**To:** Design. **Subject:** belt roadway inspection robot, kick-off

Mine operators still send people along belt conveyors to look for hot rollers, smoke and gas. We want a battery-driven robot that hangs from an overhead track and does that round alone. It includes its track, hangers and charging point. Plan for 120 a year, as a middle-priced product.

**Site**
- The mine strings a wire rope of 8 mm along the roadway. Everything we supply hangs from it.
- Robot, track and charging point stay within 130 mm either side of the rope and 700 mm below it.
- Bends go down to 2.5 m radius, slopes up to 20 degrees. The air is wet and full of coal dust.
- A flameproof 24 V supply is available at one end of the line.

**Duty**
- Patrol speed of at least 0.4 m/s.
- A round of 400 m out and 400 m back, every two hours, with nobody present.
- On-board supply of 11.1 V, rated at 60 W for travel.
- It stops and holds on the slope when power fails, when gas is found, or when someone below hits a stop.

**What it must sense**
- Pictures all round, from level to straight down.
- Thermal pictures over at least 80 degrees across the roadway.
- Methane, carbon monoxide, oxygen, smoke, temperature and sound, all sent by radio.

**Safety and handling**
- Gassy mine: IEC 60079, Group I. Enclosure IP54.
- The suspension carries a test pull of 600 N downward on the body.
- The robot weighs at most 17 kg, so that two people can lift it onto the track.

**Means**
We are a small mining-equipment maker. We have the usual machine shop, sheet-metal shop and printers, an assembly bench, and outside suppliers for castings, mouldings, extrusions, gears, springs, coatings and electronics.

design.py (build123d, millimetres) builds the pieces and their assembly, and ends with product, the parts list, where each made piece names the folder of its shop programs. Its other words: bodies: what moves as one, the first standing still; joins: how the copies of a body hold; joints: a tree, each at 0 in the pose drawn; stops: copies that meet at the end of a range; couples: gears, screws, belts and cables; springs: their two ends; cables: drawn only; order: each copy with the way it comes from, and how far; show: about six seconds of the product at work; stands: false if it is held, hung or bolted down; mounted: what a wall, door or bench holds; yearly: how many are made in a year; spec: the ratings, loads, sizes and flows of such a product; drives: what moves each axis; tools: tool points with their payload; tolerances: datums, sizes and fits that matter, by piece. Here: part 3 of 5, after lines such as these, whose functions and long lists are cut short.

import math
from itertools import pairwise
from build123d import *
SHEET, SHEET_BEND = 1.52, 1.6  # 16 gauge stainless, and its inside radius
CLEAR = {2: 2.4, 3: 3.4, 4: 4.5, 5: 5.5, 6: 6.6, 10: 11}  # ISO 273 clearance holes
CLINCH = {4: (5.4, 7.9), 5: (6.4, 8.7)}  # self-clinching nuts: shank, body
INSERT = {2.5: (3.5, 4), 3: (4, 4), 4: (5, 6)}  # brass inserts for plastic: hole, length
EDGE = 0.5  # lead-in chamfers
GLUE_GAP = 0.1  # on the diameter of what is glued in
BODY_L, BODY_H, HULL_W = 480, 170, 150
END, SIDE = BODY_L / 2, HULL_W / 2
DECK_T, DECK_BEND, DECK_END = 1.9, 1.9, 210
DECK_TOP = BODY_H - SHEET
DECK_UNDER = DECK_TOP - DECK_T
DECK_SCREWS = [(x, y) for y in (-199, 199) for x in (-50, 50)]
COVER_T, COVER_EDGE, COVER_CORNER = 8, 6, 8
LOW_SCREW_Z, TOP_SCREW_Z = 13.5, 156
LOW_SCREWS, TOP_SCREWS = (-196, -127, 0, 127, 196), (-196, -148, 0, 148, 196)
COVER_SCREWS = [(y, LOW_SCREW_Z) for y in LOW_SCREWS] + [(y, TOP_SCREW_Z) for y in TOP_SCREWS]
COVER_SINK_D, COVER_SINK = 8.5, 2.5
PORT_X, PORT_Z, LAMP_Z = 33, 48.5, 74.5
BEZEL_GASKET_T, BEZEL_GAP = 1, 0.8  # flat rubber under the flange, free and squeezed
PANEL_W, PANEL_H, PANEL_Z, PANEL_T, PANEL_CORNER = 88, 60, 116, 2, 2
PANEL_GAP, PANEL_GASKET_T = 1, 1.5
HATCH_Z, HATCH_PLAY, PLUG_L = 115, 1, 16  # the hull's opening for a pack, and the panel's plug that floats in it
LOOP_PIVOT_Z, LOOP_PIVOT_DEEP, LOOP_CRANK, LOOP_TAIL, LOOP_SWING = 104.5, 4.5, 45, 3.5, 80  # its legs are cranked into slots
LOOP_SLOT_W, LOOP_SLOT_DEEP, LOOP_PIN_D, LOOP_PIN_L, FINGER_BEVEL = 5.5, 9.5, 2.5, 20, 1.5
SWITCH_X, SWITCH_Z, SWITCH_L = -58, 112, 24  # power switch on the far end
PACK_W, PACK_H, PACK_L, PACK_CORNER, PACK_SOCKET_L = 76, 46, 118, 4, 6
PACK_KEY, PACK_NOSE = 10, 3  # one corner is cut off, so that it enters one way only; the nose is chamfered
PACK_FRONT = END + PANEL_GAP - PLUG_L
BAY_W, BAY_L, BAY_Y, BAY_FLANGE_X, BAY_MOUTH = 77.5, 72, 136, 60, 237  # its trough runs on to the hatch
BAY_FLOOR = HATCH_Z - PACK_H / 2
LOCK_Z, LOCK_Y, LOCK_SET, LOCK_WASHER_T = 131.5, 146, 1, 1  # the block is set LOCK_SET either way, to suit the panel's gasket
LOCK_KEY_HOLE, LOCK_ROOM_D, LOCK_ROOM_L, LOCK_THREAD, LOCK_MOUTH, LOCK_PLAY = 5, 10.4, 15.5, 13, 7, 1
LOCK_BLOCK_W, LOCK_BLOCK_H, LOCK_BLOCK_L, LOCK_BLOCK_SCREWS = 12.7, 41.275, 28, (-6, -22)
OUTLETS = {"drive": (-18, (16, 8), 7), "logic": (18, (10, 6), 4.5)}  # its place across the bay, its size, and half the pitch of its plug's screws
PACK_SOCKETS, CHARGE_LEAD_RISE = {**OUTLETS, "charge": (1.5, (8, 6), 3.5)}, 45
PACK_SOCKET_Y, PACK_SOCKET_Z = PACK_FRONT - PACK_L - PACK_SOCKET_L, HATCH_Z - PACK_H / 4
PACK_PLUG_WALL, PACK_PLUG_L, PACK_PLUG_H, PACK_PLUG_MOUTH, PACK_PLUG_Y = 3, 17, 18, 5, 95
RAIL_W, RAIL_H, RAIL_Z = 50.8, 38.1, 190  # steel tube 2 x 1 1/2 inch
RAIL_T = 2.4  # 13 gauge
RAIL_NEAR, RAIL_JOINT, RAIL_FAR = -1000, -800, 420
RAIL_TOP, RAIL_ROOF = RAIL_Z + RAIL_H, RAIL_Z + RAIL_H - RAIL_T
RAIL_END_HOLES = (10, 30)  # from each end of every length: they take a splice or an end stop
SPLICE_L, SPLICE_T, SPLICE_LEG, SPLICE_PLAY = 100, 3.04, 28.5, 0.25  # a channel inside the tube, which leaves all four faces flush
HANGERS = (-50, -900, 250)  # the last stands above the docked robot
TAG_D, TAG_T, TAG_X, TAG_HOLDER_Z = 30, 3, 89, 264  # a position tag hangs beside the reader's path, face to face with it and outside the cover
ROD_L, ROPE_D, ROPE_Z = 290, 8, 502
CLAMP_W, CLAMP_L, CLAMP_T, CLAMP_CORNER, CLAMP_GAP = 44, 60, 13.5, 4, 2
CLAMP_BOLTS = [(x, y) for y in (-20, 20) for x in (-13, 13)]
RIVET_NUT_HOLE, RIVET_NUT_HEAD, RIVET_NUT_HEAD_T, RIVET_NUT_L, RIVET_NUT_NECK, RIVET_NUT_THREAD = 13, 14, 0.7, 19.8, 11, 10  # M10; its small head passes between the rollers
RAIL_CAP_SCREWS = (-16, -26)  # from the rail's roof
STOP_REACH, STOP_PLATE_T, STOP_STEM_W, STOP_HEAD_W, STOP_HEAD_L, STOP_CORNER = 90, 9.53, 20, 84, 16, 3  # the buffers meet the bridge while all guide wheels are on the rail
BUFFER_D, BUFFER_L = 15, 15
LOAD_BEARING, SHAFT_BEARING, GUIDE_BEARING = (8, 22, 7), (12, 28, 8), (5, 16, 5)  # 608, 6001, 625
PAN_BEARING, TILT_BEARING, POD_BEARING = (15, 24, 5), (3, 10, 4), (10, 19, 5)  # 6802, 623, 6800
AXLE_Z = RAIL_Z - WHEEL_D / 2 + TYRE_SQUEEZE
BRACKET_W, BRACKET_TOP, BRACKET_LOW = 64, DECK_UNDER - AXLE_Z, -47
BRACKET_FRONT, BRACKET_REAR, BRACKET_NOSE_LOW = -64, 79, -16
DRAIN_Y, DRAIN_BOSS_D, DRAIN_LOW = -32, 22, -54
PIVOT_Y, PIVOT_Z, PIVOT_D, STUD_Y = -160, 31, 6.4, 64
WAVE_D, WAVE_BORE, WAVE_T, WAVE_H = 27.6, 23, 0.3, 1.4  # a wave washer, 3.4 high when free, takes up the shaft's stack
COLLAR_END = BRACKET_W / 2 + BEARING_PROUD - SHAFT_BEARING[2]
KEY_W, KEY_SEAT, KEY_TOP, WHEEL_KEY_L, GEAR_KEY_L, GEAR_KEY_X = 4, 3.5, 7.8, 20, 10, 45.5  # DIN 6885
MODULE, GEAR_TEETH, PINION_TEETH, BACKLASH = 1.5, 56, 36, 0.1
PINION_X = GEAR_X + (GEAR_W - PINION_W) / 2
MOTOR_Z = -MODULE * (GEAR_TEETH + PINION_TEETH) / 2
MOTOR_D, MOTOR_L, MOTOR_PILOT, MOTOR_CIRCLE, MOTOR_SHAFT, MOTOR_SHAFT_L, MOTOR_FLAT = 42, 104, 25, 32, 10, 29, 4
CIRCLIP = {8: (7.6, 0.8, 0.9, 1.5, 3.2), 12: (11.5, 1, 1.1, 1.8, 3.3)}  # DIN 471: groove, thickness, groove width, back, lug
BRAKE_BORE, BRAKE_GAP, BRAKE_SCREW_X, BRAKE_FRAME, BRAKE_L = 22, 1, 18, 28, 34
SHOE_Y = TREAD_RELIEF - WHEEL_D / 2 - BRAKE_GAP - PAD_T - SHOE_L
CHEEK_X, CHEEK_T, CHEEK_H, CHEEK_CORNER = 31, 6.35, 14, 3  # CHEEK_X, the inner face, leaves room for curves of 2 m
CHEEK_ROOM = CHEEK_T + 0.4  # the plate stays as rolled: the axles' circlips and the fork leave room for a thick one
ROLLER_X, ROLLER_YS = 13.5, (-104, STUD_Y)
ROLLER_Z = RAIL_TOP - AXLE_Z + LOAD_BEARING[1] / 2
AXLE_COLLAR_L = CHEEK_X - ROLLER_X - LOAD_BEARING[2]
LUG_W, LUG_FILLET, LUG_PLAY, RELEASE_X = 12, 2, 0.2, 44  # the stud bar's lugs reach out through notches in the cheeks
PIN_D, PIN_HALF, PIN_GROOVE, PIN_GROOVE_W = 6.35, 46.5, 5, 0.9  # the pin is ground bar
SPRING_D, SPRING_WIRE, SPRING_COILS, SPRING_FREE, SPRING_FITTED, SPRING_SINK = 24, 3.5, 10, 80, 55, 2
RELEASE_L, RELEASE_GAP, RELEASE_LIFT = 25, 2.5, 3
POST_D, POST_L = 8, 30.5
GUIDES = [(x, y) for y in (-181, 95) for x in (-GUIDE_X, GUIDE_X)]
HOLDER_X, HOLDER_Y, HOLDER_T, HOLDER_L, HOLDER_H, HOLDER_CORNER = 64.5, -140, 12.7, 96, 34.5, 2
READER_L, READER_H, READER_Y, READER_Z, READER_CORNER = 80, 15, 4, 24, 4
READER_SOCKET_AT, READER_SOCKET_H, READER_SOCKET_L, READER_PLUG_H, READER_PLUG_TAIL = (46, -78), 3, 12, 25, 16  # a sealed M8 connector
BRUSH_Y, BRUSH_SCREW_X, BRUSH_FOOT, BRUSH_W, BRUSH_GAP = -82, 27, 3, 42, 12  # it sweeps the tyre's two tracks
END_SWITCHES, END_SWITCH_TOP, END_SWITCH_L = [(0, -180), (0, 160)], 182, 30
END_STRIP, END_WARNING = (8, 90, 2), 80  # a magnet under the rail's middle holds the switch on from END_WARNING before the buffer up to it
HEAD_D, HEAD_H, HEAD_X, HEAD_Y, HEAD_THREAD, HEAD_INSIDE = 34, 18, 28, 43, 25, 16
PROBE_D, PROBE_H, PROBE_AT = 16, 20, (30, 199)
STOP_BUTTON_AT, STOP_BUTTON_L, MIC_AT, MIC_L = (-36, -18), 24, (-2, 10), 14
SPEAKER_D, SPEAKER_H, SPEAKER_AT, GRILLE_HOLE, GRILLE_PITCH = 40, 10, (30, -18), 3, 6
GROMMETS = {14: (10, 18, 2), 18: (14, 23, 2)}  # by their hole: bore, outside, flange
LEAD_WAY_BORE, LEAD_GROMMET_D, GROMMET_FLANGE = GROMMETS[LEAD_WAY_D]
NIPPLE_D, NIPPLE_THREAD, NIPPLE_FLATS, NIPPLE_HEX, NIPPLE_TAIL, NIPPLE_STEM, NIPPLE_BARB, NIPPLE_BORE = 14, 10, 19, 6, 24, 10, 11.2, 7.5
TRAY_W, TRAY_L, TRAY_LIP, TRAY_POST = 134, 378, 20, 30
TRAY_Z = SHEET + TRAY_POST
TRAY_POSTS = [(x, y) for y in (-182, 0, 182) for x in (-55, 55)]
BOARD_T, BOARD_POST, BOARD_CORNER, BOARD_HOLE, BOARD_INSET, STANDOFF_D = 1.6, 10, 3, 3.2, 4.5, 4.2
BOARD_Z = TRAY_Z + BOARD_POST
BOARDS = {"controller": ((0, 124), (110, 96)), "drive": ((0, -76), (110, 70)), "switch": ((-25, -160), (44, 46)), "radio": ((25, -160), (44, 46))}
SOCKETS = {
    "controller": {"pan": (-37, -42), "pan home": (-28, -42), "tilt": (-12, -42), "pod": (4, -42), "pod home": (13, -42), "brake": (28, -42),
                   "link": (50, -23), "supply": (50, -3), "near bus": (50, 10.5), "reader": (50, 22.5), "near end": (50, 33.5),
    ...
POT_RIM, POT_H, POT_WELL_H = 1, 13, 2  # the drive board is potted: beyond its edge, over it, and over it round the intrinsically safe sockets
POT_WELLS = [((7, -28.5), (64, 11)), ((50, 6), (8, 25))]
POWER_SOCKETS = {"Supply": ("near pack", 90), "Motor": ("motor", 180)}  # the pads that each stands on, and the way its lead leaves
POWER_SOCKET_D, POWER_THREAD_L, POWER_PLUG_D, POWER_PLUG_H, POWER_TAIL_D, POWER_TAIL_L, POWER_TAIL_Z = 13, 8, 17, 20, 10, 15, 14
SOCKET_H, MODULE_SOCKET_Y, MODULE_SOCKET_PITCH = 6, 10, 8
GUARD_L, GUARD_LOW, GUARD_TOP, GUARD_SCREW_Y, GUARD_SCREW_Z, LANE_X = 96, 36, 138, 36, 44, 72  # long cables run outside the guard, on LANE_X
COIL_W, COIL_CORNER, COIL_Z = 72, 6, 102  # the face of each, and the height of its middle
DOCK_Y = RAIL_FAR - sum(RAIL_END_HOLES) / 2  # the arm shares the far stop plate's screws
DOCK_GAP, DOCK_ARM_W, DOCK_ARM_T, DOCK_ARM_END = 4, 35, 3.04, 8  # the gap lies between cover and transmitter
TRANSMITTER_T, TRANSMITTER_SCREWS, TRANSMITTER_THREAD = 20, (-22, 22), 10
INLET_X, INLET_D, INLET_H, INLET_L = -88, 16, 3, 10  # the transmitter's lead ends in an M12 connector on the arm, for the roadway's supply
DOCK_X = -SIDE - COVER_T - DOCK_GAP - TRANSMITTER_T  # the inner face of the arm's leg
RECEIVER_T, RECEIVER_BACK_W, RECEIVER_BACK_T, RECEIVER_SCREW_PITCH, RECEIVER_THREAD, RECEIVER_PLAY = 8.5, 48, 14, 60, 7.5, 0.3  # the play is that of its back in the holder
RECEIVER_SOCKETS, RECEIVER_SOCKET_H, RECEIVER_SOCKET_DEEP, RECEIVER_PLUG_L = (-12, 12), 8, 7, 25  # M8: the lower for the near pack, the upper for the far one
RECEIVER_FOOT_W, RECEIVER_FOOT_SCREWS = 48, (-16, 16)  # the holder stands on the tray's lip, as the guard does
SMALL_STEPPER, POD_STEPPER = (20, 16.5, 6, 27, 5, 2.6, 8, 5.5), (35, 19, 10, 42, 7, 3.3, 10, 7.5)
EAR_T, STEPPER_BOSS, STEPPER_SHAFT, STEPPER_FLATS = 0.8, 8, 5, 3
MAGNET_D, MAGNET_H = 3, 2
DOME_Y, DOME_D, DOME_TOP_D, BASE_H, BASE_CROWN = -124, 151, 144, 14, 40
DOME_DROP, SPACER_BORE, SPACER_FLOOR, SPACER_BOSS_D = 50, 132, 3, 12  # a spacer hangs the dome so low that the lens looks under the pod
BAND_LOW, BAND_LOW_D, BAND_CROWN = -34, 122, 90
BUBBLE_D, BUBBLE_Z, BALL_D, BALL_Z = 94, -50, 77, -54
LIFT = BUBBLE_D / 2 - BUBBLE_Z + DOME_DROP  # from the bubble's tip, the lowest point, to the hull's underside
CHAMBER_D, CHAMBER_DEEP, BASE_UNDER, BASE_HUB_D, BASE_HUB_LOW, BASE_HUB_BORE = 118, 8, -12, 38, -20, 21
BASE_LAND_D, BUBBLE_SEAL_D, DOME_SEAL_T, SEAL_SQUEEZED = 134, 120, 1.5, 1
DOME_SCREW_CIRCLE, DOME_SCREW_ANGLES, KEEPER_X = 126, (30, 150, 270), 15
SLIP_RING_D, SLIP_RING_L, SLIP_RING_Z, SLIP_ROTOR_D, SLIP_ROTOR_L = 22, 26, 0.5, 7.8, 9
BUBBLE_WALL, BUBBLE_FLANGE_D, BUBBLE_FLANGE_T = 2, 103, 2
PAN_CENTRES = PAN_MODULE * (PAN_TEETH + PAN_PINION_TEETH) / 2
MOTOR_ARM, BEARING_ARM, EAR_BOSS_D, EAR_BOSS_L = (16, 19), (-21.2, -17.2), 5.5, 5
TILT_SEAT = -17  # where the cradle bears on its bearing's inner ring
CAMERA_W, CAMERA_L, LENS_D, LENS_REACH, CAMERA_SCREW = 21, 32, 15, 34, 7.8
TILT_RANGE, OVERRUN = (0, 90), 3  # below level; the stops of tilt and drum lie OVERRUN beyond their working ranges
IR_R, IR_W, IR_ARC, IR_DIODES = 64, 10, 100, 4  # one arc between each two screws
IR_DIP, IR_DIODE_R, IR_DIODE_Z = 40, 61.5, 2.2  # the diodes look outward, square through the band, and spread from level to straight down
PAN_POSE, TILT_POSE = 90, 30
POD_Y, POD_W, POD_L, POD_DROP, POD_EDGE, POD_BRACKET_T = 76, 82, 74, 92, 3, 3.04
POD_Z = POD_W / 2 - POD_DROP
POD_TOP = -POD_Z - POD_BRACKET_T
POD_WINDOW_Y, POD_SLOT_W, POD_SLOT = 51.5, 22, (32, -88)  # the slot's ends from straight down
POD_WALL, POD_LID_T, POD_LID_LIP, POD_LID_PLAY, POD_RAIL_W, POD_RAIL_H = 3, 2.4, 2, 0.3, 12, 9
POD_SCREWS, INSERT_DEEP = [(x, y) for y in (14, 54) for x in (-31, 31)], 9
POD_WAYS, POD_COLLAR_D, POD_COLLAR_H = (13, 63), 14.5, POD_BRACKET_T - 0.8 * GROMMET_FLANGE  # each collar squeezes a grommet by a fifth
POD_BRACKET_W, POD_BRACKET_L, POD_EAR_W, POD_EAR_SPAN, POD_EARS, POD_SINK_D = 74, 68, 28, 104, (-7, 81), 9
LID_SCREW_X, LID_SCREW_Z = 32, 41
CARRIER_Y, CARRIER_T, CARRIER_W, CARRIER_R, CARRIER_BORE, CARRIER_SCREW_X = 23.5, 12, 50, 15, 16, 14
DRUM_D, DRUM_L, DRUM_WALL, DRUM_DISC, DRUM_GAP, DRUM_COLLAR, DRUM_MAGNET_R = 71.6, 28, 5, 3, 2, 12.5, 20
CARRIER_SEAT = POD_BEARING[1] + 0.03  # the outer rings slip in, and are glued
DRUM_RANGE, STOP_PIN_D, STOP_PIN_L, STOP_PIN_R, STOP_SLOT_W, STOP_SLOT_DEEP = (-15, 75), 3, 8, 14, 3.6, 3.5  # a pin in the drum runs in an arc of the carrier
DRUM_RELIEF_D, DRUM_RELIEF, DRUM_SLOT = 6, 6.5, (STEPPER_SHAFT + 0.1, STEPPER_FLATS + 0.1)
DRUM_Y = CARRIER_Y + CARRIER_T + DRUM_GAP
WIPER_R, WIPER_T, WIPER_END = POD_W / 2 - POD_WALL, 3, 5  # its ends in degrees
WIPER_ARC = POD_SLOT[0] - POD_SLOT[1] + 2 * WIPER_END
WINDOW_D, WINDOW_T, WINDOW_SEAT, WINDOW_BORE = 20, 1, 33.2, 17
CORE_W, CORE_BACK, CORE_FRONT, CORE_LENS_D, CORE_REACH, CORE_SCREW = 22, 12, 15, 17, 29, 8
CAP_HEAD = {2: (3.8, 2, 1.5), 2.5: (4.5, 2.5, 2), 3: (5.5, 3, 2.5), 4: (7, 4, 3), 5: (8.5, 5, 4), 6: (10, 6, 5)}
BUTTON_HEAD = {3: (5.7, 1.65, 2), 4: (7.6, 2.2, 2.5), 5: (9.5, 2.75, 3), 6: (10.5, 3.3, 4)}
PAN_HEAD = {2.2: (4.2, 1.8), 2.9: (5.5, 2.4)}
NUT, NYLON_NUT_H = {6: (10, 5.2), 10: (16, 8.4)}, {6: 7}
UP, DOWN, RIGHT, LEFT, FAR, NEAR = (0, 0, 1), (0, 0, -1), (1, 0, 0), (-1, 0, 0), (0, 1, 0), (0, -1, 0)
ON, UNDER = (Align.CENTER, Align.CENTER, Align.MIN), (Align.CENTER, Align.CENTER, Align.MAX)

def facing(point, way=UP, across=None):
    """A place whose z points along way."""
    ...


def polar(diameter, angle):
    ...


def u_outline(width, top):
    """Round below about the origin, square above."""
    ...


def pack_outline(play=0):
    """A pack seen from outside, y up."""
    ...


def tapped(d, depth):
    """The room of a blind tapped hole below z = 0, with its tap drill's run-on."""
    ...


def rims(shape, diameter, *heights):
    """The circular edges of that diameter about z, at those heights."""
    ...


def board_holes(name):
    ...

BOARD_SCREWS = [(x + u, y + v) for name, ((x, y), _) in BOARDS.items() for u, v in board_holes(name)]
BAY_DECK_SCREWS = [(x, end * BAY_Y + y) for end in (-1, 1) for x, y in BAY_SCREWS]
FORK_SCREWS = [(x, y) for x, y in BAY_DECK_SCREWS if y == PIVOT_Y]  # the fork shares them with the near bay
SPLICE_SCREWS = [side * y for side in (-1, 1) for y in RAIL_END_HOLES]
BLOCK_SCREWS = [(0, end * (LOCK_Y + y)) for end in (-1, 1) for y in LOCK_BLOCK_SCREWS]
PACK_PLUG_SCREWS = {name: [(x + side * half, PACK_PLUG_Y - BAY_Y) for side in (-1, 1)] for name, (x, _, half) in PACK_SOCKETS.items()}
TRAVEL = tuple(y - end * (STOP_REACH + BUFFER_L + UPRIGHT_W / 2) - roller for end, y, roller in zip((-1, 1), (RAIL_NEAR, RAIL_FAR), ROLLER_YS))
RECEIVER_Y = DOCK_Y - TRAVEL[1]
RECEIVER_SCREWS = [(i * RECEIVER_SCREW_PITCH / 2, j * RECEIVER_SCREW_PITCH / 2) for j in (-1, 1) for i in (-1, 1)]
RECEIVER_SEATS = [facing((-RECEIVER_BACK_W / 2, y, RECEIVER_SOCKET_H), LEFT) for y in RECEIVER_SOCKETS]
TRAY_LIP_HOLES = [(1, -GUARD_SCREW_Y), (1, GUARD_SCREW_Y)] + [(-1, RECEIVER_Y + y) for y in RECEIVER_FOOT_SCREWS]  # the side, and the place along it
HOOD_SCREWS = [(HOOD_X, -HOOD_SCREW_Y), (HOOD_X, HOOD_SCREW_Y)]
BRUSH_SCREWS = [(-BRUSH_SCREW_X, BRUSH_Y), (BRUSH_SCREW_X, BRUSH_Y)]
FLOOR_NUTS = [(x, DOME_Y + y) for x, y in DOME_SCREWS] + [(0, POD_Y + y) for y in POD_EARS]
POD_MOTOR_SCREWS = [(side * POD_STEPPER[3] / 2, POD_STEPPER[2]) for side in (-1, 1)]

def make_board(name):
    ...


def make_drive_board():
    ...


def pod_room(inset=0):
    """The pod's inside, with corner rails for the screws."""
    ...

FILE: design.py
def make_pod_housing():
    length = POD_L - POD_LID_T
    with BuildPart() as housing:
        extrude(u_outline(POD_W, POD_TOP), length, dir=UP)
        chamfer([e for e in housing.edges().group_by(Axis.Z)[0] if e.center().Y < POD_TOP - 1], POD_EDGE * 2 / 3)
        extrude(Plane.XY.offset(POD_WALL) * pod_room(), length, dir=UP, mode=Mode.SUBTRACT)
        with BuildSketch(Plane.XY.offset(POD_WINDOW_Y)):
            first, last = (270 - angle for angle in POD_SLOT)
            Polygon((0, 0), *[polar(2 * POD_W, angle) for angle in (first, (first + last) / 2, last)], align=None)
        extrude(amount=POD_SLOT_W / 2, both=True, mode=Mode.SUBTRACT)
        with Locations(*[facing((x, POD_TOP, y), FAR) for x, y in POD_SCREWS]):
            Hole(INSERT[4][0] / 2, INSERT_DEEP)
        with Locations(*[facing((0, POD_TOP, y), FAR) for y in POD_WAYS]):
            Cylinder(POD_COLLAR_D / 2, POD_COLLAR_H, align=ON)
            Hole(LEAD_WAY_BORE / 2, POD_WALL)
        with Locations(*[facing((x, POD_TOP, CARRIER_Y + CARRIER_T / 2), FAR) for x in (-CARRIER_SCREW_X, CARRIER_SCREW_X)]):
            Hole(CLEAR[4] / 2, POD_WALL)
        with Locations((-LID_SCREW_X, LID_SCREW_Z, length), (LID_SCREW_X, LID_SCREW_Z, length)):
            Hole(2.3 / 2, 9)
    return housing.part


def make_pod_lid():
    """Its lip hangs below z = 0, and is bedded in silicone all round the housing's mouth."""
    with BuildPart() as lid:
        extrude(u_outline(POD_W, POD_TOP), POD_LID_T, dir=UP)
        chamfer([e for e in lid.edges().group_by(Axis.Z)[-1] if e.center().Y < POD_TOP - 1], POD_EDGE / 2)
        with BuildSketch():
            add(pod_room(POD_LID_PLAY))
            add(pod_room(POD_LID_PLAY + POD_LID_LIP), mode=Mode.SUBTRACT)
        extrude(amount=-POD_LID_LIP)
        with Locations((-LID_SCREW_X, LID_SCREW_Z), (LID_SCREW_X, LID_SCREW_Z)):
            Hole(CLEAR[3] / 2)
    return lid.part


def make_pod_bracket():
    """Lies between the hull and the pod, and is screwed up by its two ears; y counts from the pod's near face."""
    holes = [
        (CLEAR[4], [(0, y) for y in POD_EARS]),
        (LEAD_GROMMET_D + 1, [(0, y) for y in POD_WAYS]),
        (9, [(x, CARRIER_Y + CARRIER_T / 2) for x in (-CARRIER_SCREW_X, CARRIER_SCREW_X)]),
    ]
    with BuildPart() as bracket:
        with BuildSketch():
            with Locations((0, POD_L / 2)):
                RectangleRounded(POD_BRACKET_W, POD_BRACKET_L, 4)
                SlotOverall(POD_EAR_SPAN, POD_EAR_W, rotation=90)
            for diameter, places in holes:
                with Locations(*places):
                    Circle(diameter / 2, mode=Mode.SUBTRACT)
        extrude(amount=POD_BRACKET_T)
        with Locations(*[(x, y, POD_BRACKET_T) for x, y in POD_SCREWS]):
            CounterSinkHole(CLEAR[4] / 2, POD_SINK_D / 2, POD_BRACKET_T, 90)
    return bracket.part


def make_drum_wiper():
    """Rolled about the line x = 0, z = WIPER_R, from its edge at the origin toward +x."""
    with BuildPart() as wiper:
        with BuildSketch(Plane.YZ):
            Rectangle(DRUM_L, WIPER_T, align=(Align.CENTER, Align.MIN))
        revolve(axis=Axis((0, 0, WIPER_R), NEAR), revolution_arc=WIPER_ARC)
        with BuildSketch(Plane(facing((0, 0, WIPER_R), NEAR))):  # the window
            Polygon((0, 0), *[polar(2 * POD_W, angle - 90) for angle in (WIPER_END, WIPER_ARC / 2, WIPER_ARC - WIPER_END)], align=None)
        extrude(amount=POD_SLOT_W / 2, both=True, mode=Mode.SUBTRACT)
    return wiper.part


def make_drum_carrier():
    """The motor sits on z = 0, the two bearings go in from the other face."""
    roof, beyond = POD_TOP - POD_WALL, OVERRUN - math.degrees((STOP_SLOT_W - STOP_PIN_D) / 2 / STOP_PIN_R)
    with BuildPart() as carrier:
        extrude(Pos(0, CARRIER_W / 2 - CARRIER_R) * u_outline(CARRIER_W, roof + CARRIER_R - CARRIER_W / 2), CARRIER_T, dir=UP)
        with Locations((0, 0, CARRIER_T)):
            CounterBoreHole(CARRIER_BORE / 2, CARRIER_SEAT / 2, 2 * POD_BEARING[2])
        chamfer(rims(carrier, CARRIER_SEAT, CARRIER_T), 0.3)
        with BuildSketch(Plane.XY.offset(CARRIER_T)):  # its two ends stop the drum's pin
            SlotArc(CenterArc((0, 0), STOP_PIN_R, 90 + DRUM_RANGE[0] - beyond, DRUM_RANGE[1] - DRUM_RANGE[0] + 2 * beyond, mode=Mode.PRIVATE), STOP_SLOT_W)
        extrude(amount=-STOP_SLOT_DEEP, mode=Mode.SUBTRACT)
        with Locations(*POD_MOTOR_SCREWS):
            Hole(3 / 2)
        with Locations(*[facing((x, roof, CARRIER_T / 2), FAR) for x in (-CARRIER_SCREW_X, CARRIER_SCREW_X)]):
            add(tapped(4, 8.5), mode=Mode.SUBTRACT)
    return carrier.part


def make_drum():
    """A cup on z = 0 with its trunnion below; the window looks to -y."""
    trunnion = DRUM_Y - CARRIER_Y - (POD_STEPPER[6] - POD_STEPPER[7])
    with BuildPart() as drum:
        Cylinder(DRUM_D / 2, DRUM_L, align=ON)
        Cylinder(DRUM_COLLAR / 2, DRUM_GAP, align=UNDER)
        Cylinder(POD_BEARING[0] / 2, trunnion, align=UNDER)
        chamfer(rims(drum, POD_BEARING[0], -trunnion) + rims(drum, DRUM_D, 0), EDGE)
        with Locations((0, 0, DRUM_DISC)):
            Cylinder(DRUM_D / 2 - DRUM_WALL, DRUM_L, align=ON, mode=Mode.SUBTRACT)
        Box(*DRUM_SLOT, 2 * DRUM_L, mode=Mode.SUBTRACT)
        with Locations((0, 0, DRUM_DISC)):
            Hole(DRUM_RELIEF_D / 2, DRUM_RELIEF)  # keeps the broached length short
        with Locations(facing((0, -DRUM_D / 2, POD_WINDOW_Y - DRUM_Y), NEAR)):
            CounterBoreHole(WINDOW_BORE / 2, (WINDOW_D + 0.4) / 2, DRUM_D / 2 - WINDOW_SEAT, 2 * DRUM_WALL)
        with Locations(*[facing((x, -CORE_SCREW, 0), DOWN) for x in (-CORE_SCREW, CORE_SCREW)]):
            CounterSinkHole(CLEAR[3] / 2, 6.8 / 2, DRUM_DISC, 90)
        with Locations((0, DRUM_MAGNET_R, 0)):
            Hole((MAGNET_D + 0.1) / 2, DRUM_DISC)
        with Locations((0, STOP_PIN_R, DRUM_DISC)):
            Hole((STOP_PIN_D - 0.02) / 2, DRUM_DISC)
    return drum.part


# ---------------------------------------------------------------- standard parts

def shank(d, length):
    with BuildPart() as rod:
        Cylinder(d / 2, length, align=UNDER)
        chamfer(rims(rod, d, -length), d / 10)
    return rod.part


def hexagon(flats):
    with BuildSketch() as outline:
        RegularPolygon(flats / 2, 6, major_radius=False)
    return outline.sketch


def make_cap_screw(d, length):
    head, height, key = CAP_HEAD[d]
    with BuildPart() as screw:
        Cylinder(head / 2, height, align=ON)
        chamfer(rims(screw, head, height), d / 10)
        extrude(Plane.XY.offset(height) * hexagon(key), -0.55 * height, mode=Mode.SUBTRACT)
        add(shank(d, length))
    return screw.part


def make_button_screw(d, length):
    head, height, key = BUTTON_HEAD[d]
    with BuildPart() as screw:
        with BuildSketch(Plane.XZ):
            with BuildLine():
                Polyline((0.62 * key, height), (0, height), (0, 0), (head / 2, 0), (head / 2, 0.15 * height))
                RadiusArc((head / 2, 0.15 * height), (0.62 * key, height), -0.55 * head)
            make_face()
        revolve()
        extrude(Plane.XY.offset(height) * hexagon(key), -0.6 * height, mode=Mode.SUBTRACT)
        add(shank(d, length))
    return screw.part


def make_countersunk_screw(d, length):
    with BuildPart() as screw:
        add(shank(d, length))
        Cone(d / 2, 1.12 * d, 0.62 * d, align=UNDER)
        extrude(hexagon(2 * d / 3), -0.4 * d, mode=Mode.SUBTRACT)
    return screw.part


def make_set_screw(d, length):
    with BuildPart() as screw:
        add(shank(d, length))
        extrude(hexagon(d / 2), -0.4 * length, mode=Mode.SUBTRACT)
    return screw.part


def make_tapping_screw(d, length):
    head, height = PAN_HEAD[d]
    with BuildPart() as screw:
        Cylinder(head / 2, height, align=ON)
        fillet(rims(screw, head, height), 0.4 * height)
        with Locations((0, 0, height)):
            with PolarLocations(0, 2, angular_range=180):
                Box(head / 2, d / 5, height, mode=Mode.SUBTRACT)
        Cylinder(d / 2, length - 0.8 * d, align=UNDER)
        with Locations((0, 0, -length)):
            Cone(d / 10, d / 2, 0.8 * d, align=ON)
    return screw.part


def make_hex_bolt(d, length):
    with BuildPart() as bolt:
        extrude(hexagon(NUT[d][0]), 2 * d / 3)
        add(shank(d, length))
    return bolt.part


def make_nut(d, flats, height):
    with BuildPart() as nut:
        extrude(hexagon(flats), height)
        Hole(d / 2)
    return nut.part


def make_nylon_insert_nut(d):
    with BuildPart() as nut:
        add(make_nut(d, *NUT[d]))
        Cylinder(0.47 * NUT[d][0], NYLON_NUT_H[d], align=ON)
        Hole(d / 2)
    return nut.part


def make_clinch_nut(d):
    neck, body = CLINCH[d]
    with BuildPart() as nut:
        Cylinder(body / 2, 2, align=ON)
        Cylinder(neck / 2, 0.9, align=UNDER)
        Hole(d / 2)
    return nut.part


def make_rivet_nut():
    """Its head stands on z = 0; the collar that forms behind the wall when it is set is left out"""
    with BuildPart() as nut:
        Cylinder(RIVET_NUT_HEAD / 2, RIVET_NUT_HEAD_T, align=ON)
        Cylinder(RIVET_NUT_HOLE / 2, RIVET_NUT_L, align=UNDER)
        with Locations((0, 0, RIVET_NUT_HEAD_T)):
            CounterBoreHole(10 / 2, RIVET_NUT_NECK / 2, RIVET_NUT_HEAD_T + RIVET_NUT_L - RIVET_NUT_THREAD)
    return nut.part


def make_sleeve(bore, outside, length, align=ON):
    with BuildPart() as sleeve:
        Cylinder(outside / 2, length, align=align)
        Hole(bore / 2)
    return sleeve.part


def make_tray_post():
    with BuildPart() as post:
        extrude(hexagon(7), TRAY_POST)
        with Locations((0, 0, 0), (0, 0, TRAY_POST)):
            Hole(4 / 2, 10)
    return post.part


def make_disc(diameter, height):
    with BuildPart() as disc:
        Cylinder(diameter / 2, height, align=ON)
    return disc.part


def make_bearing_rings(bore, outside, width):
    """The inner ring, and the outer ring with its seals."""
    split_d = bore + 0.32 * (outside - bore)
    with BuildPart() as inner:
        add(make_sleeve(bore, split_d, width))
        chamfer(rims(inner, bore, 0, width), 0.3)
    with BuildPart() as outer:
        add(make_sleeve(split_d + 0.5, outside, width))
        chamfer(rims(outer, outside, 0, width), 0.3)
    return inner.part, outer.part


def make_circlip(d):
    groove, thick, _, back, lug = CIRCLIP[d]
    with BuildPart() as clip:
        with BuildSketch():
            with Locations((0, 0.2 * back)):
                Circle(groove / 2 + 0.8 * back)
            Rectangle(0.8 * d, d, align=(Align.CENTER, Align.MAX))
            Circle(groove / 2 + lug, mode=Mode.INTERSECT)
            Circle(groove / 2, mode=Mode.SUBTRACT)
            Rectangle(d / 4, d, align=(Align.CENTER, Align.MAX), mode=Mode.SUBTRACT)
        extrude(amount=thick)
    return clip.part


def make_e_clip():
    with BuildPart() as clip:
        add(make_sleeve(PIN_GROOVE, 11, 0.7))
        Box(11, 0.82 * PIN_GROOVE, 2, align=(Align.MIN, Align.CENTER, Align.CENTER), mode=Mode.SUBTRACT)
    return clip.part


def make_dowel(d, length):
    with BuildPart() as pin:
        Cylinder(d / 2, length, align=ON)
        chamfer(rims(pin, d, 0, length), d / 10)
    return pin.part


def make_wave_washer():
    wave, turns = (WAVE_H - WAVE_T) / 2, range(0, 360, 10)
    edges = [Edge.make_spline([(*polar(d, a), wave + wave * math.cos(math.radians(3 * a))) for a in turns], periodic=True) for d in (WAVE_BORE, WAVE_D)]
    with BuildPart() as washer:
        extrude(Face.make_surface_from_curves(*edges), WAVE_T, dir=UP)
    return washer.part


def make_key(length):
    with BuildPart() as key:
        with BuildSketch():
            SlotOverall(length, KEY_W)
        extrude(amount=KEY_W)
    return key.part


def make_grommet(hole):
    bore, outside, flange = GROMMETS[hole]
    with BuildPart() as grommet:
        with Locations((0, 0, -flange), (0, 0, SHEET)):
            Cylinder(outside / 2, flange, align=ON)
        fillet(grommet.edges().filter_by(GeomType.CIRCLE), 0.4 * flange)
        Cylinder(hole / 2, SHEET, align=ON)
        Hole(bore / 2)
    return grommet.part


def make_cable_bush(hole, length):
    """Its flange stands on z = 0."""
    with BuildPart() as bush:
        Cylinder(hole / 2 + 1.5, 1, align=ON)
        Cylinder((hole - GLUE_GAP) / 2, length, align=UNDER)
        Hole(hole / 2 - 0.7)
    return bush.part


def make_o_ring(bore, cord):
    with BuildPart() as ring:
        Torus((bore + cord) / 2, cord / 2)
    return ring.part


def make_buffer():
    with BuildPart() as buffer:
        Cylinder(BUFFER_D / 2, BUFFER_L, align=ON)
        fillet(rims(buffer, BUFFER_D, BUFFER_L), 2)
        add(shank(4, 10))
    return buffer.part


def make_drain_nipple():
    barb = NIPPLE_TAIL / 6
    with BuildPart() as nipple:
        extrude(hexagon(NIPPLE_FLATS), NIPPLE_HEX)
        Cylinder(NIPPLE_STEM / 2, NIPPLE_HEX + NIPPLE_TAIL, align=ON)
        with Locations(*[(0, 0, NIPPLE_HEX + k * barb) for k in range(2, 6)]):
            Cone(NIPPLE_BARB / 2, NIPPLE_STEM / 2, barb, align=ON)
        add(shank(NIPPLE_D, NIPPLE_THREAD))
        Hole(NIPPLE_BORE / 2)
    return nipple.part


# ---------------------------------------------------------------- bought units

def make_clamp_plate():
    """Half of the rope's clamp; its grooved face is on z = 0."""
    with BuildPart() as plate:
        with BuildSketch():
            RectangleRounded(CLAMP_W, CLAMP_L, CLAMP_CORNER)
        extrude(amount=-CLAMP_T)
        with Locations(facing((0, 0, CLAMP_GAP / 2), FAR)):
            Hole(ROPE_D / 2)
        Hole(10 / 2)
        with Locations(*CLAMP_BOLTS):
            Hole(CLEAR[6] / 2)
    return plate.part


def make_drive_motor():
    """Flange on z = 0: gear head, motor, then brake and encoder."""
    with BuildPart() as motor:
        Cylinder(MOTOR_D / 2, MOTOR_L, align=UNDER)
        chamfer(motor.edges().filter_by(GeomType.CIRCLE), EDGE)
        with BuildSketch(Plane.XY.offset(-36), Plane.XY.offset(-84)):
            Circle(MOTOR_D / 2)
            Circle(MOTOR_D / 2 - EDGE, mode=Mode.SUBTRACT)
        extrude(amount=1, mode=Mode.SUBTRACT)
        Cylinder(MOTOR_PILOT / 2, 2.5, align=ON)
        Hole(MOTOR_SHAFT / 2 + 0.05, 12)
        with PolarLocations(MOTOR_CIRCLE / 2, 4, 45):
            Hole(4 / 2, 8)
    return motor.part


def make_drive_motor_shaft():
    with BuildPart() as shaft:
        with Locations((0, 0, -11.5)):
            Cylinder(MOTOR_SHAFT / 2, MOTOR_SHAFT_L + 11.5, align=ON)
        chamfer(rims(shaft, MOTOR_SHAFT, MOTOR_SHAFT_L), EDGE)
        with Locations((MOTOR_FLAT, 0, MOTOR_SHAFT_L)):
            Box(MOTOR_SHAFT, MOTOR_SHAFT, 16, align=(Align.MIN, Align.CENTER, Align.MAX), mode=Mode.SUBTRACT)
    return shaft.part


def make_brake_actuator():
    with BuildPart() as actuator:
        Box(BRAKE_FRAME, BRAKE_FRAME, BRAKE_L, align=UNDER)
        chamfer(actuator.edges().filter_by(Axis.Z), 2.5)
        with BuildSketch():
            RectangleRounded(2 * BRAKE_SCREW_X + 8, BRAKE_FRAME, 3)
        extrude(amount=-3)
        Cylinder(BRAKE_BORE / 2 - 0.03, 2, align=ON)
        Hole(6.1 / 2, 20)
        with Locations((-BRAKE_SCREW_X, 0), (BRAKE_SCREW_X, 0)):
            Hole(CLEAR[3] / 2)
    return actuator.part


def make_brake_rod():
    with BuildPart() as rod:
        with Locations((0, 0, SHOE_Y - BRACKET_FRONT)):
            Cylinder(6 / 2, SHOE_Y - BRACKET_FRONT + 20, align=UNDER)
            Cylinder(4 / 2, 7, align=ON)
    return rod.part


def make_stepper(can, height, offset, ear_pitch, ear_w, ear_hole, shaft_l, flats_l):
    """Ears on z = 0, the shaft on the z axis, the can and its wire cover toward +y."""
    with BuildPart() as motor:
        with Locations((0, offset, 0)):
            Cylinder(can / 2, height, align=UNDER)
        with BuildSketch():
            with Locations((0, offset)):
                SlotOverall(ear_pitch + ear_w, ear_w)
        extrude(amount=-EAR_T)
        with Locations((0, offset, -1.5)):
            Box(can / 2, can / 2 + 3, height - 3.5, align=(Align.CENTER, Align.MIN, Align.MAX))
        Cylinder(STEPPER_BOSS / 2, 1.5, align=ON)
        Hole(STEPPER_SHAFT / 2 + 0.05, 6)
        with Locations((-ear_pitch / 2, offset), (ear_pitch / 2, offset)):
            Hole(ear_hole / 2)
    with BuildPart() as shaft:
        with Locations((0, 0, shaft_l)):
            Cylinder(STEPPER_SHAFT / 2, shaft_l + 5.5, align=UNDER)
        with Locations(*[(0, side * (STEPPER_FLATS + STEPPER_SHAFT) / 2, shaft_l) for side in (-1, 1)]):
            Box(STEPPER_SHAFT, STEPPER_SHAFT, flats_l, align=UNDER, mode=Mode.SUBTRACT)
    return motor.part, shaft.part


def make_panel_unit(head, height, thread, length, edge=EDGE):
    """A head on z = 0 with a threaded barrel below it."""
    with BuildPart() as unit:
        Cylinder(head / 2, height, align=ON)
        fillet(rims(unit, head, height), edge)
        Cylinder(thread / 2, length, align=UNDER)
    return unit.part


def make_sensor_head():
    with BuildPart() as head:
        add(make_panel_unit(HEAD_D, HEAD_H, HEAD_THREAD, HEAD_INSIDE, 2))
        with Locations((0, 0, HEAD_H)):
            Hole(HEAD_D / 2 - 4, 1)  # the sintered inlet
    return head.part


def make_probe():
    with BuildPart() as probe:
        extrude(hexagon(PROBE_D - 1), 0.35 * PROBE_H)
        add(make_panel_unit(12, PROBE_H, 12, HEAD_INSIDE))
        with Locations((0, 0, 0.55 * PROBE_H)):
            Cylinder(PROBE_D / 2, 0.45 * PROBE_H, align=ON)  # filter cap
        fillet(rims(probe, PROBE_D, PROBE_H), 2)
    return probe.part


def make_stop_button():
    with BuildPart() as button:
        add(make_panel_unit(20, 13, 16, STOP_BUTTON_L))
        with Locations((0, 0, 13)):
            Cylinder(30 / 2, 11, align=ON)
        fillet(rims(button, 30, 24), 6)
    return button.part


def make_reader_socket():
    with BuildPart() as socket:
        add(make_panel_unit(13, READER_SOCKET_H, 10, READER_SOCKET_L))
        with Locations((0, 0, READER_SOCKET_H)):
            Hole(8 / 2, 7)
    return socket.part


def make_reader_plug():
    """Seated on z = 0; the reader's lead is moulded into its tail, toward -y."""
    with BuildPart() as plug:
        add(make_panel_unit(10, READER_PLUG_H, 8, 6, 2))
        with Locations(facing((0, 0, READER_Z - READER_SOCKET_H), NEAR)):
            Cylinder(6 / 2, READER_PLUG_TAIL, align=ON)
    return plug.part


def make_power_socket():
    """Stands on the drive board, z = 0, and is cast in up to its thread."""
    with BuildPart() as socket:
        Cylinder(POWER_SOCKET_D / 2, POT_H, align=ON)
        with Locations((0, 0, POT_H)):
            Cylinder(12 / 2, POWER_THREAD_L, align=ON)
        chamfer(rims(socket, 12, POT_H + POWER_THREAD_L), EDGE)
    return socket.part


def make_power_plug():
    """Screwed down on z = 0; its lead is moulded into its tail, toward +x."""
    with BuildPart() as plug:
        Cylinder(POWER_PLUG_D / 2, POWER_PLUG_H, align=ON)
        fillet(rims(plug, POWER_PLUG_D, POWER_PLUG_H), 3)
        with Locations(facing((0, 0, POWER_TAIL_Z), RIGHT)):
            Cylinder(POWER_TAIL_D / 2, POWER_TAIL_L, align=ON)
        Cylinder(12 / 2, POWER_THREAD_L + 1, align=ON, mode=Mode.SUBTRACT)
    return plug.part


def make_slip_ring():
    """The case stands on z = 0, and the rotor hangs out below it."""
    with BuildPart() as case:
        Cylinder(SLIP_RING_D / 2, SLIP_RING_L, align=ON)
        chamfer(rims(case, SLIP_RING_D, SLIP_RING_L), 1)
        Cylinder((SLIP_ROTOR_D + 0.1) / 2, SLIP_RING_L - 4, align=ON, mode=Mode.SUBTRACT)
    with BuildPart() as rotor:
        with Locations((0, 0, -SLIP_ROTOR_L)):
            Cylinder(SLIP_ROTOR_D / 2, SLIP_ROTOR_L + SLIP_RING_L - 4.2, align=ON)
    return case.part, rotor.part


def make_potting():
    """Poured in a dam, from the tray up; z = 0 is the drive board's underside."""
    width, length = BOARDS["drive"][1]
    with BuildPart() as potting:
        with BuildSketch(Plane.XY.offset(SHEET - BOARD_POST)):
            RectangleRounded(width + 2 * POT_RIM, length + 2 * POT_RIM, BOARD_CORNER + POT_RIM)
        extrude(amount=BOARD_POST - SHEET + BOARD_T + POT_H)
        with BuildSketch(Plane.XY.offset(BOARD_T + POT_WELL_H)):
            for centre, sides in POT_WELLS:
                with Locations(centre):
                    RectangleRounded(*sides, 1)
        extrude(amount=POT_H, mode=Mode.SUBTRACT)
        add(make_drive_board(), mode=Mode.SUBTRACT)
        with Locations(*[(*SOCKETS["drive"][pads], BOARD_T) for pads, _ in POWER_SOCKETS.values()]):
            add(make_power_socket(), mode=Mode.SUBTRACT)
        with Locations(*board_holes("drive")):
            Cylinder(STANDOFF_D / 2, BOARD_POST, align=UNDER, mode=Mode.SUBTRACT)
            Cylinder(BUTTON_HEAD[3][0] / 2 + EDGE, BOARD_T + POT_H, align=ON, mode=Mode.SUBTRACT)
    return potting.part


def make_speaker():
    with BuildPart() as speaker:
        Cylinder(SPEAKER_D / 2, 3, align=ON)
        Cylinder(SPEAKER_D / 4, SPEAKER_H, align=ON)
        Cone(SPEAKER_D / 2 - 3, SPEAKER_D / 4, 2, align=ON, mode=Mode.SUBTRACT)
    return speaker.part


def make_brush():
    with BuildPart() as brush:
        with BuildSketch():
            SlotOverall(2 * BRUSH_SCREW_X + 10, 10)
        extrude(amount=BRUSH_FOOT)
        Box(BRUSH_W + 2, 6, 8, align=ON)
        with Locations(*[(side * (BRUSH_W + BRUSH_GAP) / 4, 0) for side in (-1, 1)]):
            Box((BRUSH_W - BRUSH_GAP) / 2, 3, RAIL_Z - DECK_TOP, align=ON)
        with Locations((-BRUSH_SCREW_X, 0), (BRUSH_SCREW_X, 0)):
            Hole(CLEAR[4] / 2)
    return brush.part

def make_tag_reader():
    with BuildPart() as reader:
        with BuildSketch():
            RectangleRounded(READER_L - 0.4, READER_H - 0.4, READER_CORNER)
        extrude(amount=HOLDER_T / 2 - 1, both=True)
        with Locations((READER_L / 5, 0, 0)):
            Cylinder(READER_H / 2 - 1, HOLDER_T / 2 + 2, align=ON)
    return reader.part


def make_battery_pack():
    """In the end panel's axes: its outer end is on z = 0."""
    with BuildPart() as pack:
        extrude(pack_outline(), PACK_L, dir=DOWN)
        chamfer(pack.edges().group_by(Axis.Z)[0], PACK_NOSE)
        with Locations((0, DECK_UNDER - LOCK_BLOCK_H - LOCK_PLAY - HATCH_Z, LOCK_Y - PACK_FRONT)):
            Box(LOCK_BLOCK_W + 2 * LOCK_PLAY, PACK_H, PACK_L, align=(Align.CENTER, Align.MIN, Align.MAX), mode=Mode.SUBTRACT)  # takes the lock block
        with Locations((0, LOCK_Z - HATCH_Z)):
            Hole(CLEAR[5] / 2)  # a steel tube, above the cells, guides the lock screw and bears its load
        for x, socket, _ in PACK_SOCKETS.values():
            with Locations((-x, PACK_SOCKET_Z - HATCH_Z, -PACK_L)):
                Box(*socket, PACK_SOCKET_L, align=UNDER)
    return pack.part


def make_pack_plug(name, rise=0):
    """Stands on z = 0 with its screws on y = 0; the pack's socket enters it from +y."""
    (_, socket, screw_x), face = PACK_SOCKETS[name], PACK_SOCKET_Y + PACK_PLUG_MOUTH - PACK_PLUG_Y
    with BuildPart() as plug:
        with Locations((0, face, 0)):
            Box(socket[0] + 2 * PACK_PLUG_WALL, PACK_PLUG_L, PACK_PLUG_H, align=(Align.CENTER, Align.MAX, Align.MIN))
        with BuildSketch(Plane.XZ.offset(-face)):
            with Locations((0, PACK_SOCKET_Z - BAY_FLOOR)):
                Rectangle(*[side + 3 for side in socket])
        extrude(amount=PACK_PLUG_MOUTH + LOCK_SET, taper=12, mode=Mode.SUBTRACT)
        with Locations(facing((0, PACK_SOCKET_Y - PACK_PLUG_Y, PACK_SOCKET_Z - BAY_FLOOR), (0, *polar(2, 180 - rise)))):
            Cylinder(6 / 2, PACK_PLUG_L, align=ON, mode=Mode.SUBTRACT)  # the lead is moulded in here, up to the contacts
        with Locations((-screw_x, 0), (screw_x, 0)):
            Hole(3 / 2, 8)
    return plug.part


def make_charging_receiver():
    """Its coil lies below z = 0 and looks down; its back holds the two regulators, whose sockets open toward -x."""
    with BuildPart() as receiver:
        with BuildSketch():
            RectangleRounded(COIL_W, COIL_W, COIL_CORNER)
        extrude(amount=-RECEIVER_T)
        with BuildSketch():
            RectangleRounded(RECEIVER_BACK_W, RECEIVER_BACK_W, COIL_CORNER)
        extrude(amount=RECEIVER_BACK_T)
        chamfer(receiver.edges().group_by(Axis.Z)[-1], EDGE)
        with Locations(*RECEIVER_SCREWS):
            Hole(3 / 2, RECEIVER_THREAD)
        with Locations(*RECEIVER_SEATS):
            Hole(8 / 2, RECEIVER_SOCKET_DEEP)
    return receiver.part


def make_charging_transmitter():
    """Its back is on z = 0 and its coil looks down."""
    with BuildPart() as transmitter:
        with BuildSketch():
            RectangleRounded(COIL_W, COIL_W, COIL_CORNER)
        extrude(amount=-TRANSMITTER_T)
        chamfer(transmitter.edges().group_by(Axis.Z)[0], COIL_CORNER / 2)
        with Locations(*[(0, y) for y in TRANSMITTER_SCREWS]):
            Hole(4 / 2, TRANSMITTER_THREAD)
    return transmitter.part


def make_dock_inlet():
    with BuildPart() as inlet:
        add(make_panel_unit(INLET_D, INLET_H, 12, INLET_L))
        Cylinder(12 / 2, INLET_H + POWER_THREAD_L, align=ON)
        with Locations((0, 0, INLET_H + POWER_THREAD_L)):
            Hole(8.3 / 2, POWER_THREAD_L)  # the shroud round its pins
    return inlet.part


def make_module(name):
    """A bought board with its shielded chip and a row of sockets."""
    with BuildPart() as module:
        add(make_board(name))
        with Locations((0, -6, BOARD_T)):
            Box(22, 20, 3, align=ON)
        with Locations((0, MODULE_SOCKET_Y, BOARD_T)):
            with GridLocations(MODULE_SOCKET_PITCH, 0, 4, 1):
                Box(7, 5, SOCKET_H, align=ON)
    return module.part


def make_slab(length, width, height):
    with BuildPart() as slab:
        Box(length, width, height, align=ON)
    return slab.part


def make_bubble():
    flange = BAND_LOW - SEAL_SQUEEZED - BUBBLE_Z
    with BuildPart() as bubble:
        with Locations((0, 0, flange)):
            Cylinder(BUBBLE_FLANGE_D / 2, BUBBLE_FLANGE_T, align=UNDER)
        for diameter, mode in ((BUBBLE_D, Mode.ADD), (BUBBLE_D - 2 * BUBBLE_WALL, Mode.SUBTRACT)):
            with BuildSketch(Plane.XZ):
                add(u_outline(diameter, flange))
                split(bisect_by=Plane.YZ)
            revolve(mode=mode)
    return bubble.part


def make_infrared_lamp():
    """An arc of board with its diodes on +z, canted outward."""
    with BuildPart() as lamp:
        with BuildSketch(Plane.XZ):
            with Locations((IR_R, BOARD_T / 2)):
                Rectangle(IR_W, BOARD_T)
        revolve(revolution_arc=IR_ARC)
        with PolarLocations(IR_DIODE_R, IR_DIODES, IR_ARC / IR_DIODES / 2, IR_ARC):
            with Locations(Pos(0, 0, IR_DIODE_Z) * Rot(0, 90 - IR_DIP, 0)):
                Cylinder(2.5, 6, align=ON)
    return lamp.part


def make_camera():
    with BuildPart() as camera:
        Box(CAMERA_W, CAMERA_W, CAMERA_L)
        Cylinder(LENS_D / 2, LENS_REACH, align=ON)
        with Locations((0, 0, LENS_REACH)):
            Cone(LENS_D / 2 - 3, LENS_D / 2 - 1, 1.5, align=UNDER, mode=Mode.SUBTRACT)
        with Locations(*[(s * CAMERA_SCREW, s * CAMERA_SCREW, CAMERA_L / 2) for s in (-1, 1)]):
            Cylinder(2 / 2, 5, align=UNDER, mode=Mode.SUBTRACT)
    return camera.part


def make_thermal_core():
    """In the drum's axes: it stands on z = 0 and looks to -y."""
    with BuildPart() as core:
        with Locations((0, (CORE_BACK - CORE_FRONT) / 2, 0)):
            Box(CORE_W, CORE_BACK + CORE_FRONT, CORE_W, align=ON)
        with Locations(facing((0, 0, CORE_W / 2), NEAR)):
            Cylinder(CORE_LENS_D / 2, CORE_REACH, align=ON)
        with Locations((-CORE_SCREW, -CORE_SCREW), (CORE_SCREW, -CORE_SCREW)):
            Hole(3 / 2, 6)
    return core.part


# ---------------------------------------------------------------- where the pieces stand

def at(x, y, z, way=UP, across=None):
    """A place on the robot, its height counted from the hull's underside."""
    return facing((x, y, z + LIFT), way, across)


def on_axle(x, z=0):
    """On the wheel's axis, or z above it; a keyway points up."""
    return at(x, 0, AXLE_Z + z, RIGHT, UP)


SIDES = (-1, 1)
TURNED_OVER = Rot(180, 0, 0)

CLAMP_LOW, CLAMP_TOP = (ROPE_Z + side * (CLAMP_GAP / 2 + CLAMP_T) for side in SIDES)
RAIL_ENDS = [at(0, y, RAIL_ROOF, UP, (end, 0, 0)) for end, y in zip(SIDES, (RAIL_NEAR, RAIL_FAR))]
STOPS = [place * Pos(0, -STOP_REACH, RAIL_T) for place in RAIL_ENDS]
END_STRIPS = [at(x, y + last - end * (END_WARNING - END_STRIP[1] / 2), RAIL_Z, DOWN) for end, (x, y), last in zip(SIDES, END_SWITCHES, TRAVEL)]
TAG_HOLDER = at(0, HANGERS[1], TAG_HOLDER_Z)
COVERS = [at(side * SIDE, 0, 0, (side, 0, 0), (0, side, 0)) for side in SIDES]
ENDS = [at(0, end * END, 0, (0, end, 0), (-end, 0, 0)) for end in SIDES]
PORTS = [end * Pos(side * PORT_X, PORT_Z) for end in ENDS for side in SIDES]
BEZELS = [port * Pos(0, 0, BEZEL_GAP) for port in PORTS]
LOOPS = [end * Pos(0, LOOP_PIVOT_Z, PANEL_GAP + PANEL_T - LOOP_PIVOT_DEEP) for end in ENDS]
LAMPS = [end * Pos(side * PORT_X, LAMP_Z) for end in ENDS for side in SIDES]
POWER_SWITCH, READER_SOCKET = at(SWITCH_X, END, SWITCH_Z, FAR), at(*READER_SOCKET_AT, DECK_TOP)
SMOKE_HEAD, GAS_HEAD = (at(side * HEAD_X, HEAD_Y, 0, DOWN) for side in SIDES)
PROBE, MIC, STOP_BUTTON = (at(*point, 0, DOWN) for point in (PROBE_AT, MIC_AT, STOP_BUTTON_AT))
BAYS = [at(0, end * BAY_Y, BAY_FLOOR, UP, (end, 0, 0)) for end in SIDES]
PACK_PLUGS = {name: bay * Pos(OUTLETS[name][0], PACK_PLUG_Y - BAY_Y) for name, bay in zip(OUTLETS, BAYS)}
CHARGE_PLUGS = [bay * Pos(PACK_SOCKETS["charge"][0], PACK_PLUG_Y - BAY_Y) for bay in BAYS]
RECEIVER, TRANSMITTER = at(-TRAY_W / 2 - SHEET, RECEIVER_Y, COIL_Z, RIGHT), at(DOCK_X, DOCK_Y, COIL_Z, LEFT, NEAR)
DOCK_ARM = at(0, DOCK_Y, RAIL_TOP + STOP_PLATE_T)
DOCK_INLET = DOCK_ARM * Pos(INLET_X, 0, DOCK_ARM_T)
LOCKS = [end * Pos(0, LOCK_Z, PANEL_GAP - PLUG_L) for end in ENDS]
BEHIND_SHEET = Pos(0, 0, -SHEET) * TURNED_OVER
BOARD = {name: at(*centre, BOARD_Z) for name, (centre, _) in BOARDS.items()}
POWER = {name: BOARD["drive"] * Pos(*SOCKETS["drive"][pads], BOARD_T) * Rot(0, 0, turn) for name, (pads, turn) in POWER_SOCKETS.items()}

FRAME = at(0, 0, AXLE_Z, RIGHT)  # x along the rail, y up
ROTOR = on_axle(BRACKET_W / 2, MOTOR_Z) * Rot(0, 0, 180 / PINION_TEETH)
PINION = ROTOR * Pos(0, 0, PINION_X - BRACKET_W / 2)
SHAFT_BEARINGS = [on_axle(-BRACKET_W / 2), on_axle(COLLAR_END)]
BRAKE = at(0, BRACKET_FRONT, AXLE_Z, FAR)
AXLES = [at(side * CHEEK_X, y, AXLE_Z + ROLLER_Z, (-side, 0, 0), DOWN) for y in ROLLER_YS for side in SIDES]
ROLLERS = [axle * Pos(0, 0, AXLE_COLLAR_L) for axle in AXLES]
AXLE_CLIPS = [axle * Pos(0, 0, -CHEEK_ROOM) * TURNED_OVER for axle in AXLES]
STUD_BAR = at(0, STUD_Y, AXLE_Z + PIVOT_Z)
SPRING_LOW = AXLE_Z + SPRING_SINK - SPRING_FITTED
RELEASES = [at(side * RELEASE_X, STUD_Y, DECK_TOP + RELEASE_GAP + RELEASE_L) for side in SIDES]
GUIDE_TOP = DECK_TOP + POST_L + GUIDE_BEARING[2]
HOLDER = at(HOLDER_X, HOLDER_Y, DECK_TOP, RIGHT)
HOSE_TOP = AXLE_Z + DRAIN_LOW - NIPPLE_HEX

DOME = at(0, DOME_Y, -DOME_DROP)
PAN = DOME * Rot(0, 0, PAN_POSE)
TILT = PAN * Pos(0, 0, BALL_Z) * Rot(-90 - TILT_POSE, 0, 0)
PAN_MOTOR = DOME * Pos(0, PAN_CENTRES, BASE_UNDER)
PAN_BEARINGS = [DOME * Pos(0, 0, -CHAMBER_DEEP - k * PAN_BEARING[2]) for k in (2, 1)]
TILT_MOTOR = PAN * facing((MOTOR_ARM[1], 0, BALL_Z), LEFT, NEAR)
TILT_PIVOT = TILT * facing((TILT_SEAT, 0, 0), LEFT)
INFRARED = [DOME * Pos(0, 0, BASE_UNDER) * Rot(0, 0, angle - (120 - IR_ARC) / 2) * TURNED_OVER for angle in DOME_SCREW_ANGLES]
POD = at(0, POD_Y, POD_Z, FAR, LEFT)
WIPER = POD * Rot(0, 0, -POD_SLOT[0] - WIPER_END) * facing((0, -WIPER_R, POD_WINDOW_Y), FAR)
CARRIER, DRUM = POD * Pos(0, 0, CARRIER_Y), POD * Pos(0, 0, DRUM_Y)
POD_BEARINGS = [CARRIER * Pos(0, 0, CARRIER_T - k * POD_BEARING[2]) for k in (2, 1)]

# Screws and nuts; each goes on along its own z. Liquid thread lock harms ABS and polycarbonate, so machine screws near them have a nylon patch
FASTENERS = {
    "Hanger rod": ("ROD M10x290", [at(0, y, ROPE_Z - ROPE_D / 2 - EDGE) for y in HANGERS]),  # of class 8.8, as the safety line may jerk it
    "Tag nut": ("ISO4032 M10", [TAG_HOLDER * Pos(0, 0, z) for z in (-NUT[10][1], SHEET)]),
    "Splice screw, thread lock": ("ISO7380 M5x10", [at(0, RAIL_JOINT + y, RAIL_TOP) for y in SPLICE_SCREWS]),
    "Splice nut": ("CLINCH M5", [at(0, RAIL_JOINT + y, RAIL_ROOF - SPLICE_T, DOWN) for y in SPLICE_SCREWS]),
    "Rod nut": ("ISO4032 M10", [at(0, y, CLAMP_LOW - NUT[10][1]) for y in HANGERS]),
    "Clamp bolt": ("ISO4017 M6x40", [at(x, y + v, CLAMP_LOW, DOWN) for y in HANGERS for x, v in CLAMP_BOLTS]),
    "Clamp nut": ("ISO7040 M6", [at(x, y + v, CLAMP_TOP) for y in HANGERS for x, v in CLAMP_BOLTS]),
    "Stop screw, thread lock": ("ISO4762 M5x20", [end * Pos(0, -y, RAIL_T + STOP_PLATE_T + arm) for end, arm in zip(RAIL_ENDS, (0, DOCK_ARM_T)) for y in RAIL_END_HOLES]),
    "Transmitter screw": ("ISO7380 M4x12", [TRANSMITTER * Pos(0, y, DOCK_ARM_T) for y in TRANSMITTER_SCREWS]),
    "Rail cap screw, thread lock": ("ISO7380 M4x8", [end * facing((0, SHEET, z), FAR) for end in RAIL_ENDS for z in RAIL_CAP_SCREWS]),
    "Floor nut": ("CLINCH M4", [at(x, y, SHEET) for x, y in FLOOR_NUTS]),
    "Hull nut": ("CLINCH M4", [at(side * (SIDE - SHEET), y, LOW_SCREW_Z, (-side, 0, 0)) for side in SIDES for y in LOW_SCREWS]),
    "Flange nut": ("CLINCH M4", [at(side * (SIDE - DECK_T), y, TOP_SCREW_Z, (-side, 0, 0)) for side in SIDES for y in TOP_SCREWS]),
    "Deck nut": ("CLINCH M4", [at(x, y, DECK_UNDER, DOWN) for x, y in DECK_SCREWS + HOOD_SCREWS + BRUSH_SCREWS]),
    "Post nut": ("CLINCH M5", [at(x, y, DECK_UNDER, DOWN) for x, y in GUIDES]),
    "Bay nut": ("CLINCH M4", [at(x, y, DECK_UNDER - SHEET, DOWN) for x, y in BAY_DECK_SCREWS]),
    "Deck screw, thread lock": ("ISO7380 M4x8", [at(x, y, BODY_H) for x, y in DECK_SCREWS]),
    "Bay screw, thread lock": ("ISO7380 M4x8", [at(x, y, DECK_TOP) for x, y in BAY_DECK_SCREWS if (x, y) not in FORK_SCREWS]),
    "Pack plug screw": ("ISO7380 M3x8", [bay * facing((x, y, -SHEET), DOWN) for name, bay in zip(OUTLETS, BAYS) for x, y in PACK_PLUG_SCREWS[name] + PACK_PLUG_SCREWS["charge"]]),
    "Block screw, thread lock": ("ISO7380 M4x10", [at(x, y, DECK_TOP) for x, y in BLOCK_SCREWS]),
    "Lock washer": ("NYLON M5", LOCKS),
    "Lock screw": ("ISO4762 M5x90", [place * Pos(0, 0, LOCK_WASHER_T) for place in LOCKS]),  # a mine's battery may come out only with a tool
    "Cover screw": ("ISO7380 M4x10", [cover * Pos(y, z, COVER_T - COVER_SINK) for cover in COVERS for y, z in COVER_SCREWS]),
    "Loop pin": ("ISO2338 2.5x20", [loop * facing((side * (PACK_W / 2 - LOOP_PIN_L), 0, 0), (side, 0, 0)) for loop in LOOPS for side in SIDES]),
    "Floor screw, thread lock": ("ISO7380 M4x8", [at(x, y, 0, DOWN) for x, y in TRAY_POSTS]),
    "Tray screw, thread lock": ("ISO7380 M4x8", [at(x, y, TRAY_Z + SHEET) for x, y in TRAY_POSTS]),
    "Tray nut": ("CLINCH M4", [at(side * (TRAY_W / 2 - SHEET), y, GUARD_SCREW_Z, (-side, 0, 0)) for side, y in TRAY_LIP_HOLES]),
    "Receiver screw": ("ISO7380 M3x8", [RECEIVER * Pos(x, y, SHEET) for x, y in RECEIVER_SCREWS]),
    "Receiver holder screw, thread lock": ("ISO7380 M4x6", [at(-TRAY_W / 2 - SHEET, RECEIVER_Y + y, GUARD_SCREW_Z, LEFT) for y in RECEIVER_FOOT_SCREWS]),
    "Guard screw, thread lock": ("ISO7380 M4x6", [at(TRAY_W / 2 + SHEET, side * GUARD_SCREW_Y, GUARD_SCREW_Z, RIGHT) for side in SIDES]),
    "Board post": ("STANDOFF M3x10", [at(x, y, TRAY_Z) for x, y in BOARD_SCREWS]),
    "Board screw": ("ISO7380 M3x8", [at(x, y, BOARD_Z + BOARD_T) for x, y in BOARD_SCREWS]),
